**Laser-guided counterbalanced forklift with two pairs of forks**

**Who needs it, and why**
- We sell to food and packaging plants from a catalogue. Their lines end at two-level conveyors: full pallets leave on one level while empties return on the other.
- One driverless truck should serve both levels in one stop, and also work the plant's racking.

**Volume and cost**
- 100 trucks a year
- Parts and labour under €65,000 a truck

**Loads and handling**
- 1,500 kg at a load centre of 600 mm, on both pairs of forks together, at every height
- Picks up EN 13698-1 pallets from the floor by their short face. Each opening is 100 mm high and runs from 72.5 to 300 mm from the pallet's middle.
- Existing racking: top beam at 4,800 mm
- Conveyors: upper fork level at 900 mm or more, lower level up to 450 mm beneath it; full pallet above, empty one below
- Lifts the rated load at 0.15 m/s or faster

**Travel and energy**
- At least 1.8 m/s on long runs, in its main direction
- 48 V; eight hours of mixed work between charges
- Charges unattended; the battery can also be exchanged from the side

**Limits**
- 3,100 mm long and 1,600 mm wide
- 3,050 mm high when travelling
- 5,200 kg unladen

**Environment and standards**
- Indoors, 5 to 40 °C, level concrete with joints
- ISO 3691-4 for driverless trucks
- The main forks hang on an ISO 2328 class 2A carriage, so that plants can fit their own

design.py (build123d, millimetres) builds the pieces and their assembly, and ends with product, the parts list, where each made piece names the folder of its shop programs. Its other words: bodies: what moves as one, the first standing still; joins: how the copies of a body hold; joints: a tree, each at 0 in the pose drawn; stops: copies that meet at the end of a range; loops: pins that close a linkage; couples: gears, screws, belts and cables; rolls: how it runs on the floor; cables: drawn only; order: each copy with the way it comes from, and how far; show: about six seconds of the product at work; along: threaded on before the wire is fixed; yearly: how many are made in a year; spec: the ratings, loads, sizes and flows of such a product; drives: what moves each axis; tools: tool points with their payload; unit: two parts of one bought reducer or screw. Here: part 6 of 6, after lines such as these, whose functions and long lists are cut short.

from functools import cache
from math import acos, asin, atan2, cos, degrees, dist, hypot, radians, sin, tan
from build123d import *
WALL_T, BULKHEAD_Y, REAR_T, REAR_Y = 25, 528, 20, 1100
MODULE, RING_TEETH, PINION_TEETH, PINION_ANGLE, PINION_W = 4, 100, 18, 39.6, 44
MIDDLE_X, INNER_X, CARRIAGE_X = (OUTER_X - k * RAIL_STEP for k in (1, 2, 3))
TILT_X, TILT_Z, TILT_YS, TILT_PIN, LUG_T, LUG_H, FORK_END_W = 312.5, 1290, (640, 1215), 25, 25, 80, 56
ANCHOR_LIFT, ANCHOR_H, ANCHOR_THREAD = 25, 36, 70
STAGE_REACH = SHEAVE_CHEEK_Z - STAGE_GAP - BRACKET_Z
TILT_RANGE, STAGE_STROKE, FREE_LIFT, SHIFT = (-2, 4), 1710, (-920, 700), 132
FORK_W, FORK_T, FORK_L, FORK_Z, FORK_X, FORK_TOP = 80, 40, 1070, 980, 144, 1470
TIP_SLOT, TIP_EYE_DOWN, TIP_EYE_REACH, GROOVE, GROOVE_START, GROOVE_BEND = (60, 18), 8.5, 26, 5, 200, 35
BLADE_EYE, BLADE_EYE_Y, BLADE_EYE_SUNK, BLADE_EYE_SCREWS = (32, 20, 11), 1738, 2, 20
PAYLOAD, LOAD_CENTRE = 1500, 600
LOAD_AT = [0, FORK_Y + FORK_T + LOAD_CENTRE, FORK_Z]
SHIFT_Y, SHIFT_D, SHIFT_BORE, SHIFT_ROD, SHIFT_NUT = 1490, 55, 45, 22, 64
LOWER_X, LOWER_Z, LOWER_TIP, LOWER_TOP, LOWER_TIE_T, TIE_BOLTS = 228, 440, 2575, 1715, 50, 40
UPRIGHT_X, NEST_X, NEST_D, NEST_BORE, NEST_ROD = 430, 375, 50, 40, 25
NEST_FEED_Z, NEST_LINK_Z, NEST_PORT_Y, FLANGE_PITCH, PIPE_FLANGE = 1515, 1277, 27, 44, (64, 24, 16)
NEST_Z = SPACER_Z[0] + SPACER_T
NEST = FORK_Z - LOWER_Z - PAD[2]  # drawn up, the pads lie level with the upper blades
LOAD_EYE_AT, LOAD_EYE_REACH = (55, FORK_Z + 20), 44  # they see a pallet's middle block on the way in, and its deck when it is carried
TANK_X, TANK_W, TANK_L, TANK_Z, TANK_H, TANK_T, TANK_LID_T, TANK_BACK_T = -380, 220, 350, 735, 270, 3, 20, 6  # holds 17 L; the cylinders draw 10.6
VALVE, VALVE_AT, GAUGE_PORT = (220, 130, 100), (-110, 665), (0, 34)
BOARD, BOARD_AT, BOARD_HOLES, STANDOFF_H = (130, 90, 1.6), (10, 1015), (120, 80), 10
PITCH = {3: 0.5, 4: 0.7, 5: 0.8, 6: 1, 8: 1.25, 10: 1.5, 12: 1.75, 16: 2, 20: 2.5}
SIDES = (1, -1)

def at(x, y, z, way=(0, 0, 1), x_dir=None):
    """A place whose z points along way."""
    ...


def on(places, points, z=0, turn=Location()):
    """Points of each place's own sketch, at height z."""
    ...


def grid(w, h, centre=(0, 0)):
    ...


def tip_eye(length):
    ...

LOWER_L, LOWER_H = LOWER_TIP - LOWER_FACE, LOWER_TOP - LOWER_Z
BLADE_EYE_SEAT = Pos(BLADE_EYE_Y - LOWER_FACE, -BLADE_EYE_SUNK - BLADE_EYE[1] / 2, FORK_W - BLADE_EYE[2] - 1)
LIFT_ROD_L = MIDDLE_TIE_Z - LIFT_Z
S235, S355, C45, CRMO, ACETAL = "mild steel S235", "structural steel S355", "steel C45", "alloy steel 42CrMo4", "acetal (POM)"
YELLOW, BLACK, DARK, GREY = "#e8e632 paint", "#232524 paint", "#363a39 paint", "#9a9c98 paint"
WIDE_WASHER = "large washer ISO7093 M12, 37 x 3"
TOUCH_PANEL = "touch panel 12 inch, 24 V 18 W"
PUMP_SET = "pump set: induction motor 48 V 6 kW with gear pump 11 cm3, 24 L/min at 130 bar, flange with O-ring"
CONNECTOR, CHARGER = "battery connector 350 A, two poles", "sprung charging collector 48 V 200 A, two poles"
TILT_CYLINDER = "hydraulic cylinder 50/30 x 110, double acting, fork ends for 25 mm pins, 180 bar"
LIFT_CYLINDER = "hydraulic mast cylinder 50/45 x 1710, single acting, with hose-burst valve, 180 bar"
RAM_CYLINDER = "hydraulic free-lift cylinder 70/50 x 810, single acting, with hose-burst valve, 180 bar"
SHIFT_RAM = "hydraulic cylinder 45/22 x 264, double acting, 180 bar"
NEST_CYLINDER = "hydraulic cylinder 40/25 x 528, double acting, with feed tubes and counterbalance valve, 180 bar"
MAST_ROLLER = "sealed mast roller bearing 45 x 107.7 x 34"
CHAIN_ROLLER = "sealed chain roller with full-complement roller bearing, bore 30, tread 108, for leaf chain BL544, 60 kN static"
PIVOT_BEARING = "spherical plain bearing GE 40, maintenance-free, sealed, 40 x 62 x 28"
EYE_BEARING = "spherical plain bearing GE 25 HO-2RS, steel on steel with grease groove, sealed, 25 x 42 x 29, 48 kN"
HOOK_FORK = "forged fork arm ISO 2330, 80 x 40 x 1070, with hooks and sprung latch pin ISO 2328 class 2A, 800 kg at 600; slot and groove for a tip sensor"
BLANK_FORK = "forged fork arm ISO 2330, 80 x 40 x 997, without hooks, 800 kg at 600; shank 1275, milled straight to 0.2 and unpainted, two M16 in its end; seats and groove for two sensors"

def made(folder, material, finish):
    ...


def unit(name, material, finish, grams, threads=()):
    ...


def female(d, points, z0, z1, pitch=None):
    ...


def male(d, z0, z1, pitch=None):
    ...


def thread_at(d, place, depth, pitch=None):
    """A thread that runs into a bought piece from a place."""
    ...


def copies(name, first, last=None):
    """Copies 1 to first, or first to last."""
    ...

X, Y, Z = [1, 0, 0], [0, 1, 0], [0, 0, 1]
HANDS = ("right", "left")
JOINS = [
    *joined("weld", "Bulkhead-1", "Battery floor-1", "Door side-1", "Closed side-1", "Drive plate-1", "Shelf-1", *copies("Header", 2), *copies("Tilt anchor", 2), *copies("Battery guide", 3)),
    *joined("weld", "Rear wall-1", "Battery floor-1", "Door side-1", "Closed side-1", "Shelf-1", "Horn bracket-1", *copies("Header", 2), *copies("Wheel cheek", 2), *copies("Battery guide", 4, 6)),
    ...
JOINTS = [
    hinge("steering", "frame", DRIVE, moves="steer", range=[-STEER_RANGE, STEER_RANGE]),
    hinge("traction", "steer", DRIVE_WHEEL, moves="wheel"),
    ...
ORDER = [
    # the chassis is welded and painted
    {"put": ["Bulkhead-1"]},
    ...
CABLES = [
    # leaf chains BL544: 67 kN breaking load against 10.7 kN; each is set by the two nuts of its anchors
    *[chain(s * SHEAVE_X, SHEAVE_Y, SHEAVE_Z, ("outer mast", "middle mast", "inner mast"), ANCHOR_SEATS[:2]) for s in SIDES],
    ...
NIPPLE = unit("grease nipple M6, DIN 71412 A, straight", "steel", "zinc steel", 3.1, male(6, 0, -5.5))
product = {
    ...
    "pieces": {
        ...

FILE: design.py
        "Console screw": {"bought": "ISO4762 M6x16"},
        "Aerial": unit("whip aerial 2.4 GHz, 170 long, for a 12.5 hole", "PA6", "black plastic", 35, male(12, 0, -14, 1)),
        "Aerial nut": unit("panel nut M12 x 1", "brass", "chrome", 8, female(12, [(0, 0)], 0, -6, 1)),
        "Screen case": unit(TOUCH_PANEL, "aluminium", "#2c3038 paint", 2200),
        "Screen glass": unit(TOUCH_PANEL, "glass", "white plastic", 160),
        "Screen nut": {"bought": "CLINCH M4"},
        "Screen screw": {"bought": "ISO4762 M4x10", "finish": "blackened steel"},
        "Tank shell": made("tank_shell", S235, BLACK),
        "Tank side": made("tank_side", S235, BLACK),
        "Tank front": made("tank_front", S235, BLACK),
        "Tank back": made("tank_back", S235, BLACK),
        "Tank lid": made("tank_lid", S235, BLACK),
        "Tank screw": {"bought": "ISO4762 M8x20"},
        "Pump set": unit(PUMP_SET, "steel", "aluminium", 35000),
        "Pump screw": {"bought": "ISO4762 M8x25"},
        "Breather": unit("filler breather M20 x 1.5 with dipstick and sealing ring", "PA6", "black plastic", 80, male(20, 0, -TANK_LID_T, 1.5)),
        "Return filter": unit("return filter 10 micron, 30 L/min, M20 x 1.5, with dip tube and sealing ring", "aluminium", "aluminium", 700, male(20, 0, -TANK_LID_T, 1.5)),
        "Valve block": unit("valve block 24 V, four proportional sections with seat valves and coils of 20 ohm, 0.9 A, counterbalance valve for the tilt, relief 160 bar, lift relief 135 bar and lowering knob", "aluminium", "aluminium", 8500, female(12, [GAUGE_PORT], VALVE[2], VALVE[2] - 14, 1.5)),
        "Pressure sensor": unit("pressure transmitter 250 bar, two channels, 24 V, M12 x 1.5 with seal", "steel", "steel", 90, male(12, 0, -10, 1.5)),
        "Valve screw": {"bought": "ISO4762 M6x12"},
        "Heat plate": made("heat_plate", "aluminium 6061-T6", "aluminium"),
        "Heat plate screw": {"bought": "ISO4762 M8x25"},
        "Traction controller": unit("AC motor controller 48 V 350 A with CAN, precharge and torque-off input", "aluminium", "black plastic", 2900),
        "Pump controller": unit("AC motor controller 48 V 350 A with CAN, precharge and torque-off input", "aluminium", "black plastic", 2900),
        "Steering controller": unit("steering controller 48 V 70 A with CAN, precharge and torque-off input", "aluminium", "black plastic", 1200),
        "Main contactor": unit("main contactor 48 V 400 A with mirror contact, coil 24 V", "PBT", "grey plastic", 900),
        "Main fuse": unit("fuse 355 A 80 V in holder", "PBT", "red plastic", 220),
        "Steering fuse": unit("fuse 63 A 80 V in holder", "PBT", "red plastic", 90),
        "Control fuse": unit("fuse 16 A 80 V in holder", "PBT", "red plastic", 90),
        "Pump fuse": unit("fuse 200 A 80 V in holder", "PBT", "red plastic", 200),
        "Minus bar": unit("insulated copper bus bar 400 A, six studs M8", "PBT", "black plastic", 450),
        "Charge contactor": unit("contactor 48 V 250 A with mirror contact, coil 24 V", "PBT", "grey plastic", 800),
        "Charge fuse": unit("fuse 200 A 80 V in holder", "PBT", "red plastic", 200),
        "Converter": unit("isolated DC converter 48 V to 24 V 500 W, with enable input, run-on input and cut-off at 42 V", "aluminium", "aluminium", 1400),
        "Panel screw": {"bought": "ISO4762 M5x12"},
        "Battery socket": unit(CONNECTOR, "PC", "blue plastic", 250),
        "Battery plug": unit(CONNECTOR, "PC", "blue plastic", 250),
        "Socket screw": {"bought": "ISO4762 M6x45"},
        "Door switch": unit("inductive safety switch M18 with lock nut, flush, 24 V, two channels, on at 4 mm, off at 7", "brass", "chrome", 70, male(18, 0, -REAR_T, 1)),
        "Collector": unit(CHARGER, "PA6", "black plastic", 1500),
        "Collector shoe": unit(CHARGER, "copper", "copper", 700),
        "Collector screw": {"bought": "ISO4762 M8x16"},
        "Computer": unit("fanless vehicle computer 24 V 40 W with CAN and Ethernet", "aluminium", "aluminium", 2600),
        "Computer screw": {"bought": "ISO4762 M5x12"},
        "Mounting rail": unit("top hat rail EN 60715 35 x 7.5 x 260", "steel", "zinc steel", 90),
        "Rail screw": {"bought": "ISO7380 M5x8"},
        "Safety controller": unit("safety controller 24 V, two channels, with speed monitor, analogue inputs, CANopen Safety, and relay outputs in separately fed groups", "PA6", "yellow plastic", 600),
        "Radio": unit("wireless network client 24 V 5 W", "PA6", "grey plastic", 300),
        "Fuse block": unit("fused distribution block 24 V, eight ways: 1 A, 4 x 3 A, 2 x 5 A and 7.5 A", "PA6", "light grey plastic", 200),
        "Output board": made("output_board", "FR4", "green plastic"),
        "Standoff": unit("male-female hexagon standoff M3 x 10 + 6", "brass", "brass", 2, male(3, 0, -6) + female(3, [(0, 0)], STANDOFF_H, STANDOFF_H - 6)),
        "Board screw": {"bought": "ISO4762 M3x6"},
        "Mast block": made("mast_block", S355, BLACK),
        "Mast bush": unit(PIVOT_BEARING, "steel", "steel", 150),
        "Mast ball": unit(PIVOT_BEARING, "steel", "chrome", 160),
        "Mast bolt": {"bought": "ISO4017 M20x110"},
        "Outer rail": made("outer_rail", S355, BLACK),
        "Outer foot tie": made("outer_foot_tie", S355, BLACK),
        "Outer tie": made("outer_tie", S355, BLACK),
        "Tilt sensor": unit("inclination sensor, two channels, 0.1 degree, 24 V", "aluminium", "black paint", 90),
        "Sensor screw": {"bought": "ISO4762 M6x16"},
        "Cylinder bracket": made("cylinder_bracket", S355, BLACK),
        "Stage switch": unit("inductive safety switch M18 with lock nut, flush, 24 V, two channels, on at 4 mm, off at 7", "brass", "chrome", 90, male(18, 0, -STAGE_REACH, 1)),
        "Head plate": made("head_plate", S355, BLACK),
        "Head tie": made("head_tie", S355, BLACK),
        "Chain strut": made("chain_strut", S355, BLACK),
        "Tilt lug": made("tilt_lug", S355, BLACK),
        "Trunnion": made("trunnion", S355, BLACK),
        "Tilt barrel": unit(TILT_CYLINDER, "steel", BLACK, 3900),
        "Tilt rod": unit(TILT_CYLINDER, "steel", "chrome", 3700),
        "Tilt pin": made("tilt_pin", CRMO, "blackened steel"),
        "Tilt bush": unit(EYE_BEARING, "steel", "steel", 60),
        "Tilt ball": unit(EYE_BEARING, "steel", "chrome", 70),
        "Tilt nipple": NIPPLE,
        "Pin washer": unit(WIDE_WASHER, "steel", "zinc steel", 22),
        "Pin screw": {"bought": "ISO4017 M12x20"},
        "Lift barrel": unit(LIFT_CYLINDER, "steel", BLACK, 13500, female(12, [(0, 0)], 0, 24)),
        "Lift rod": unit(LIFT_CYLINDER, "steel", "chrome", 25000, female(12, [(0, 0)], LIFT_ROD_L, LIFT_ROD_L - 28)),
        "Barrel screw": {"bought": "ISO4017 M12x50"},
        "Ram foot screw": {"bought": "ISO4017 M12x70"},
        "Rod screw": {"bought": "ISO4017 M12x70"},
        "Moving rail": made("moving_rail", S355, BLACK),
        "Wear strip": made("wear_strip", ACETAL, "black plastic"),
        "Strip screw": {"bought": "ISO10642 M4x12"},
        "Roller stub": made("roller_stub", S355, BLACK),
        "Roller shim": unit("shim ring DIN 988 30 x 42 x 0.5", "steel", "steel", 3),
        "Thrust pad": made("thrust_pad", ACETAL, "black plastic"),
        "Roller inner": unit(MAST_ROLLER, "steel", "steel", 600),
        "Roller tyre": unit(MAST_ROLLER, "steel", "steel", 1250),
        "Middle tie": made("middle_tie", S355, BLACK),
        "Outer sheave cheek": made("outer_sheave_cheek", S355, BLACK),
        "Inner sheave cheek": made("inner_sheave_cheek", S355, BLACK),
        "Middle sole": made("middle_sole", S355, BLACK),
        "Sole screw": {"bought": "ISO4017 M8x35"},
        "Sheave pin": made("sheave_pin", CRMO, "blackened steel"),
        "Crosshead pin": made("crosshead_pin", CRMO, "blackened steel"),
        "Crosshead washer": unit("countersunk shaft end washer 36 x 5 for M8", "steel", "blackened steel", 35),
        "Crosshead screw": {"bought": "ISO10642 M8x25"},
        "Chain sheave": unit(CHAIN_ROLLER, "steel", "blackened steel", 1650),
        "Sheave bush": unit(CHAIN_ROLLER, "steel", "steel", 450),
        "Hose pulley": made("hose_pulley", ACETAL, "black plastic"),
        "Ram pulley": made("ram_pulley", ACETAL, "black plastic"),
        "Inner foot tie": made("inner_foot_tie", S355, BLACK),
        "Inner tie": made("inner_tie", S355, BLACK),
        "Inner head tie": made("inner_head_tie", S355, BLACK),
        "Carriage stop": made("carriage_stop", S355, BLACK),
        "Carriage stop screw": {"bought": "ISO4762 M10x40"},
        "Ram barrel": unit(RAM_CYLINDER, "steel", BLACK, 21000, female(12, [(0, 0)], 0, 26)),
        "Ram rod": unit(RAM_CYLINDER, "steel", "chrome", 17000),
        "Ram screw": {"bought": "ISO4762 M10x30"},
        "Chain anchor": unit("anchor bolt M16 with pin for leaf chain BL544", "steel", "blackened steel", 300, male(16, ANCHOR_LIFT, -ANCHOR_THREAD)),
        "Anchor lock nut": {"bought": "ISO4035 M16"},
        "Right mast clamp": unit("split hose clamp with rubber liner, lines of 15, 9 and 7", "PP", "black plastic", 55),
        "Left mast clamp": unit("split hose clamp with rubber liner, three lines of 9", "PP", "black plastic", 55),
        "Mast clamp screw": {"bought": "ISO4762 M6x35"},
        "Carriage clamp": unit("split hose clamp with rubber liner, up to three lines of 9", "PP", "black plastic", 28),
        "Carriage clamp screw": {"bought": "ISO4762 M6x45"},
        "Anchor nut": {"bought": "ISO4032 M16"},
        "Manifold": unit("hose manifold, five lines and cable junction, 250 bar", "aluminium", "black paint", 1700),
        "Manifold screw": {"bought": "ISO4762 M8x50"},
        "Roller plate": made("roller_plate", S355, BLACK),
        "Anchor plate": made("anchor_plate", S355, BLACK),
        "Carriage bar": made("carriage_bar", S355, BLACK),
        "Height encoder": unit("draw-wire safety encoder 6 m, two channels, 24 V, CANopen Safety", "aluminium", "black paint", 700),
        "Height encoder screw": {"bought": "ISO4762 M6x16"},
        "Stroke encoder": unit("draw-wire safety encoder 1.25 m, two channels, 24 V, CANopen Safety", "aluminium", "black paint", 160),
        "Wire eye": unit("draw-wire end fitting M6", "steel", "zinc steel", 15, male(6, 0, -12)),
        "Shift barrel": unit(SHIFT_RAM, "steel", BLACK, 3400, male(SHIFT_D, CARRIAGE_X - 2, 180, 1.5)),
        "Shift barrel nut": unit("ring nut M55 x 1.5", "steel", "blackened steel", 80, female(SHIFT_D, [(0, 0)], CARRIAGE_X, CARRIAGE_X + 12, 1.5)),
        "Shift rod": unit(SHIFT_RAM, "steel", "chrome", 1600, female(12, [(0, 0)], UPRIGHT_X, UPRIGHT_X - 26)),
        "Shift screw": {"bought": "ISO4017 M12x40"},
        "Back bar": made("back_bar", S355, BLACK),
        "Fork bar": made("fork_bar", S355, BLACK),
        "Shank spacer": made("shank_spacer", S355, BLACK),
        "Upright": made("upright", S355, BLACK),
        "Cylinder seat": made("cylinder_seat", S355, BLACK),
        "Shift lug": made("shift_lug", S355, BLACK),
        "Shift hook": made("shift_hook", S355, BLACK),
        "Shift shoe": made("shift_shoe", "phosphor bronze", "bronze"),
        "Shoe screw": {"bought": "ISO10642 M5x20"},
        "Grease nipple": NIPPLE,
        "Shank guide": made("shank_guide", ACETAL, "black plastic"),
        "Guide washer": {"bought": "ISO7089 M8"},
        "Guide screw": {"bought": "ISO4762 M8x30"},
        "Nest barrel": unit(NEST_CYLINDER, "steel", BLACK, 5000, female(12, [(0, 0)], 0, 24) + [
            {"male": False, "d": 6, "pitch": PITCH[6], "from": [x, -NEST_PORT_Y, z], "to": [x, 14 - NEST_PORT_Y, z]} for x, z in grid(FLANGE_PITCH, 0, (0, NEST_LINK_Z - NEST_Z))]),
        "Nest rod": unit(NEST_CYLINDER, "steel", "chrome", 2550, female(12, [(0, 0)], LOWER_TOP - NEST_Z, LOWER_TOP - NEST_Z - 26)),
        "Nest barrel screw": {"bought": "ISO4017 M12x40"},
        "Pipe flange": unit("two-bolt elbow flange with O-ring and brazing socket for steel pipe of 8, 250 bar", "steel", "blackened steel", 170),
        "Flange screw": {"bought": "ISO4762 M6x25"},
        "Link pipe": made("link_pipe", S235, BLACK),
        "Lower fork": unit(BLANK_FORK, CRMO, BLACK, 52500, [
            *[thread_at(16, at(x, LOWER_H, z, (0, 1, 0)), 26) for x, z in grid(0, TIE_BOLTS, (-FORK_T / 2, FORK_W / 2))],
            *[thread_at(3, place, 8) for place in on(BLADE_EYE_SEAT, grid(BLADE_EYE_SCREWS, 0))],
            thread_at(8, tip_eye(LOWER_L), TIP_EYE_REACH + 4, 1)]),
        "Blade sensor": unit("flat diffuse photocell 24 V, range 100 mm, 32 x 20 x 11, with a second channel passed through", "PBT", "red plastic", 10),
        "Blade sensor screw": {"bought": "ISO4762 M3x12"},
        "Fork tie": made("fork_tie", S355, BLACK),
        "Tie bolt": {"bought": "ISO4017 M16x70", "finish": "blackened steel"},
        "Nest rod screw": {"bought": "ISO4017 M12x70"},
        "Fork pad": made("fork_pad", "rubber NBR", "black rubber"),
        "Upper fork": unit(HOOK_FORK, CRMO, BLACK, 36000, [thread_at(8, tip_eye(FORK_L), TIP_EYE_REACH + 4, 1)]),
        "Lock pin": unit(HOOK_FORK, "steel", "zinc steel", 70),
        "Load stop": made("load_stop", S235, BLACK),
        "Load stop screw": {"bought": "ISO4762 M8x40"},
        "Camera plate": made("camera_plate", S235, BLACK),
        "Camera plate screw": {"bought": "ISO4762 M8x25", "finish": "blackened steel"},
        "Pallet camera": unit("3D camera that finds a pallet's openings, 24 V 8 W, CAN", "aluminium", "black paint", 120),
        "Camera screw": {"bought": "ISO4762 M6x12"},
        "Load sensor": unit("diffuse photocell M12 x 1, 24 V", "brass", "chrome", 35, male(12, 0, -LOAD_EYE_REACH, 1)),
        "Tip sensor": unit("diffuse photocell M8 x 1 with lock nut, range 300 mm, 24 V", "brass", "chrome", 15, male(8, 0, -TIP_EYE_REACH, 1)),
        "Input module": unit("sealed CAN input module 24 V, four sensor sockets", "PBT", "black plastic", 90),
    },
    "bodies": {
        "frame": ["Bulkhead-1"],
        "right wheel": ["Load hub-1", "Load tyre-1", *copies("Wheel bearing outer", 2)],
        "left wheel": ["Load hub-2", "Load tyre-2", *copies("Wheel bearing outer", 3, 4)],
        "steer": ["Slewing ring gear-1", *copies("Outer ring screw", 7), "Home spacer-1", "Home screw-1", "Gear case-1", "Traction stator-1", *copies("Motor screw", 4),
            "Steering lug-1", *copies("Lug screw", 2), "Brake body-1", *copies("Brake screw", 3), "Motor encoder-1", *copies("Encoder screw", 2)],
        "rotor": ["Gearbox input-1", "Traction rotor-1", "Brake disc-1"],
        "layshaft": ["Gearbox layshaft-1"],
        "wheel": ["Gearbox output-1", "Drive hub-1", "Drive tyre-1", *copies("Wheel screw", 6)],
        "pinion": ["Steering shaft-1", "Steering pinion-1", "Pinion key-1", "Pinion washer-1", "Pinion screw-1"],
        "feedback": ["Encoder pinion-1"],
        "outer mast": [*copies("Outer rail", 2), "Outer foot tie-1", "Outer tie-1", *copies("Cylinder bracket", 2), *copies("Head plate", 2), "Head tie-1",
            *copies("Chain strut", 2), *copies("Tilt lug", 2), *copies("Trunnion", 2), *copies("Tilt bush", 3, 4), *copies("Tilt nipple", 3, 4),
            "Stage switch-1", *copies("Lift barrel", 2), *copies("Barrel screw", 2), *copies("Chain anchor", 2), *copies("Anchor lock nut", 2),
            "Right mast clamp-1", "Left mast clamp-1", *copies("Mast clamp screw", 4), *copies("Anchor nut", 2), "Wire eye-1", *copies("Mast ball", 2),
            "Tilt sensor-1", *copies("Sensor screw", 2), *copies("Wear strip", 2), *copies("Strip screw", 4)],
        **{f"{hand} tilt {end}": [f"Tilt {end}-{k}", *[f"{name}-{k + step}" for name in ("Tilt pin", "Tilt ball", "Pin washer", "Pin screw")]]
           for end, step in (("barrel", 0), ("rod", 2)) for k, hand in enumerate(HANDS, 1)},
        "middle mast": [*copies("Pin washer", 5, 6), *copies("Pin screw", 5, 6), *copies("Lift rod", 2), *copies("Rod screw", 2), *copies("Moving rail", 2),
            *copies("Roller stub", 4), *copies("Roller shim", 4), *copies("Roller inner", 4), "Middle tie-1", *copies("Outer sheave cheek", 2),
            *copies("Inner sheave cheek", 2), "Middle sole-1", *copies("Sole screw", 4), *copies("Sheave pin", 2), *copies("Sheave bush", 2), *copies("Thrust pad", 4),
            *copies("Wear strip", 3, 4), *copies("Strip screw", 5, 8)],
        "ram": ["Crosshead washer-1", "Crosshead screw-1", "Crosshead pin-1", "Ram rod-1", *copies("Sheave bush", 3, 4)],
        "inner mast": ["Ram foot screw-1", *copies("Moving rail", 3, 4), *copies("Roller stub", 5, 8), *copies("Roller shim", 5, 8), *copies("Roller inner", 5, 8),
            "Inner foot tie-1", "Inner tie-1", "Inner head tie-1", *copies("Carriage stop", 2), *copies("Carriage stop screw", 4), "Ram barrel-1",
            *copies("Ram screw", 2), *copies("Chain anchor", 3, 6), *copies("Anchor lock nut", 3, 6), *copies("Anchor nut", 3, 6), "Manifold-1",
            *copies("Manifold screw", 2), *copies("Thrust pad", 5, 8)],
        "carriage": [*copies("Roller stub", 9, 12), *copies("Roller shim", 9, 12), *copies("Roller inner", 9, 12), *copies("Chain anchor", 7, 8),
            *copies("Anchor lock nut", 7, 8), *copies("Carriage clamp", 2), *copies("Carriage clamp screw", 4), *copies("Anchor nut", 7, 8),
            *copies("Roller plate", 2), "Anchor plate-1", *copies("Carriage bar", 2), "Height encoder-1", *copies("Height encoder screw", 2), "Shift barrel-1",
            "Shift barrel nut-1", *copies("Thrust pad", 9, 12), "Stroke encoder-1", *copies("Sensor screw", 3, 4)],
        "shift frame": ["Shift rod-1", "Shift screw-1", *copies("Back bar", 2), *copies("Fork bar", 2), *copies("Shank spacer", 4), *copies("Upright", 2),
            *copies("Cylinder seat", 2), "Shift lug-1", *copies("Shift shoe", 4), *copies("Shoe screw", 8), *copies("Shank guide", 8), *copies("Guide screw", 8),
            *copies("Guide washer", 8), *copies("Shift hook", 4), *copies("Grease nipple", 4), *copies("Pipe flange", 2), *copies("Flange screw", 4),
            "Link pipe-1", "Stroke encoder-2", "Input module-1", *copies("Sensor screw", 5, 8), "Wire eye-2",
            *copies("Nest barrel", 2), *copies("Nest barrel screw", 2), *copies("Upper fork", 2), *copies("Lock pin", 2),
            *copies("Load stop", 2), *copies("Load stop screw", 4), *copies("Load sensor", 2), *copies("Tip sensor", 2),
            "Camera plate-1", *copies("Camera plate screw", 2), "Pallet camera-1", *copies("Camera screw", 2)],
        "lower forks": [*copies("Nest rod", 2), *copies("Lower fork", 2), "Fork tie-1", *copies("Tie bolt", 4), *copies("Nest rod screw", 2), *copies("Fork pad", 2),
            "Wire eye-3", "Input module-2", *copies("Sensor screw", 9, 10), *copies("Tip sensor", 3, 4), *copies("Blade sensor", 2), *copies("Blade sensor screw", 4)],
        **{f"roller {k}": [f"Roller tyre-{k}"] for k in range(1, 13)},
        **{f"sheave {k}": [f"Chain sheave-{k}"] for k in range(1, 5)},
        **{f"pulley {k}": [name] for k, name in enumerate(copies("Hose pulley", 2) + copies("Ram pulley", 2), 1)},
    },
    "joins": JOINS,
    "joints": JOINTS,
    "loops": [{"between": [f"{hand} tilt rod", "outer mast"], "at": [s * TILT_X, TILT_YS[1], TILT_Z], "axis": X} for hand, s in zip(HANDS, SIDES)],
    "couples": [
        {"follows": "pinion", "drive": "steering", "ratio": -RING_TEETH / PINION_TEETH, "between": ["Steering pinion-1", "Slewing ring gear-1"]},
        {"follows": "feedback", "drive": "steering", "ratio": -RING_TEETH / PINION_TEETH, "between": ["Encoder pinion-1", "Slewing ring gear-1"]},
        {"follows": "layshaft", "drive": "traction", "ratio": 50 / 9, "between": ["Gearbox layshaft-1", "Gearbox output-1"], "unit": True},
        {"follows": "rotor", "drive": "layshaft", "ratio": -4.5, "between": ["Gearbox input-1", "Gearbox layshaft-1"], "unit": True},
        {"follows": "inner lift", "drive": "mast lift", "ratio": 1, "cable": True},  # by leaf chains
        {"follows": "ram", "drive": "free lift", "ratio": 0.5, "cable": True},  # it is the ram that drives the carriage, by leaf chains
    ],
    "stops": [
        {"joint": joint, "at": end, "between": [f"{name} rod-1", f"{name} barrel-1"]}
        for joint, name, ends in (("mast lift", "Lift", (0, STAGE_STROKE)), ("ram", "Ram", [v / 2 for v in FREE_LIFT]), ("side shift", "Shift", (-SHIFT, SHIFT)), ("nest", "Nest", (0, NEST)))
        for end in ends
    ] + [{"joint": "free lift", "at": end, "between": ["Roller plate-1", stop]} for end, stop in zip(FREE_LIFT, ("Carriage stop-1", "Inner head tie-1"))],
    "drives": [
        # Cylinders are rated at 130 bar, which the pump's 6 kW give at 24 L/min, and peak at the relief valve's 160; the two lifts at their own 135.
        {"joint": "steering", "by": ["Steering motor-1", "Steering shaft-1"], "rated": 550, "peak": 1100, "speed": 60},
        {"joint": "traction", "by": ["Traction stator-1", "Traction rotor-1"], "rated": 350, "peak": 900, "speed": 668, "brake": True},
        {"joint": "tilt", "by": ["Tilt barrel-1", "Tilt rod-1"], "rated": 32000, "peak": 39000, "speed": 1.5, "brake": True},
        {"joint": "mast lift", "by": ["Lift barrel-1", "Lift rod-1"], "rated": 51000, "peak": 53000, "speed": 100, "brake": True},
        {"joint": "free lift", "by": ["Ram barrel-1", "Ram rod-1"], "rated": 25000, "peak": 26000, "speed": 200, "brake": True},
        {"joint": "side shift", "by": ["Shift barrel-1", "Shift rod-1"], "rated": 15700, "peak": 19400, "speed": 60, "brake": True},
        {"joint": "nest", "by": ["Nest barrel-1", "Nest rod-1"], "rated": 32600, "peak": 40200, "speed": 40, "brake": True},
    ],
    "tools": [{"on": "Upper fork-1", "at": LOAD_AT, "payload_kg": PAYLOAD}],
    "rolls": {"along": Y, "wheels": [["traction", "Drive tyre-1"], ["right wheel", "Load tyre-1"], ["left wheel", "Load tyre-2"]], "driven_by": "traction"},
    "cables": CABLES,
    "order": ORDER,
    "show": [
        {"move": {"steering": 70}, "seconds": 0.6},
        {"move": {"steering": -70}, "seconds": 0.8},
        {"move": {"steering": 0, "nest": NEST}, "seconds": 0.8},
        {"move": {"free lift": FREE_LIFT[0]}, "seconds": 1},
        {"move": {"traction": -360, "side shift": SHIFT}, "seconds": 1.2},
        {"move": {"free lift": FREE_LIFT[1], "tilt": 3, "side shift": 0}, "seconds": 1.4},
        {"move": {"mast lift": STAGE_STROKE, "tilt": 0}, "seconds": 1.6},
        {"move": {"mast lift": 0}, "seconds": 1.2},
        {"move": {"free lift": 0, "nest": 0, "traction": 0}, "seconds": 1.2},
    ],
    "spec": {
        "size": [None, 2753, 2755],
        "grams": 4354000 + 210000,
        "volts": 48,
        "loads": [{"on": "Upper fork-1", "newtons": 9.81 * PAYLOAD, "at": [FORK_X, *LOAD_AT[1:]]}],  # the whole rated load at its load centre, on one fork
    },
}
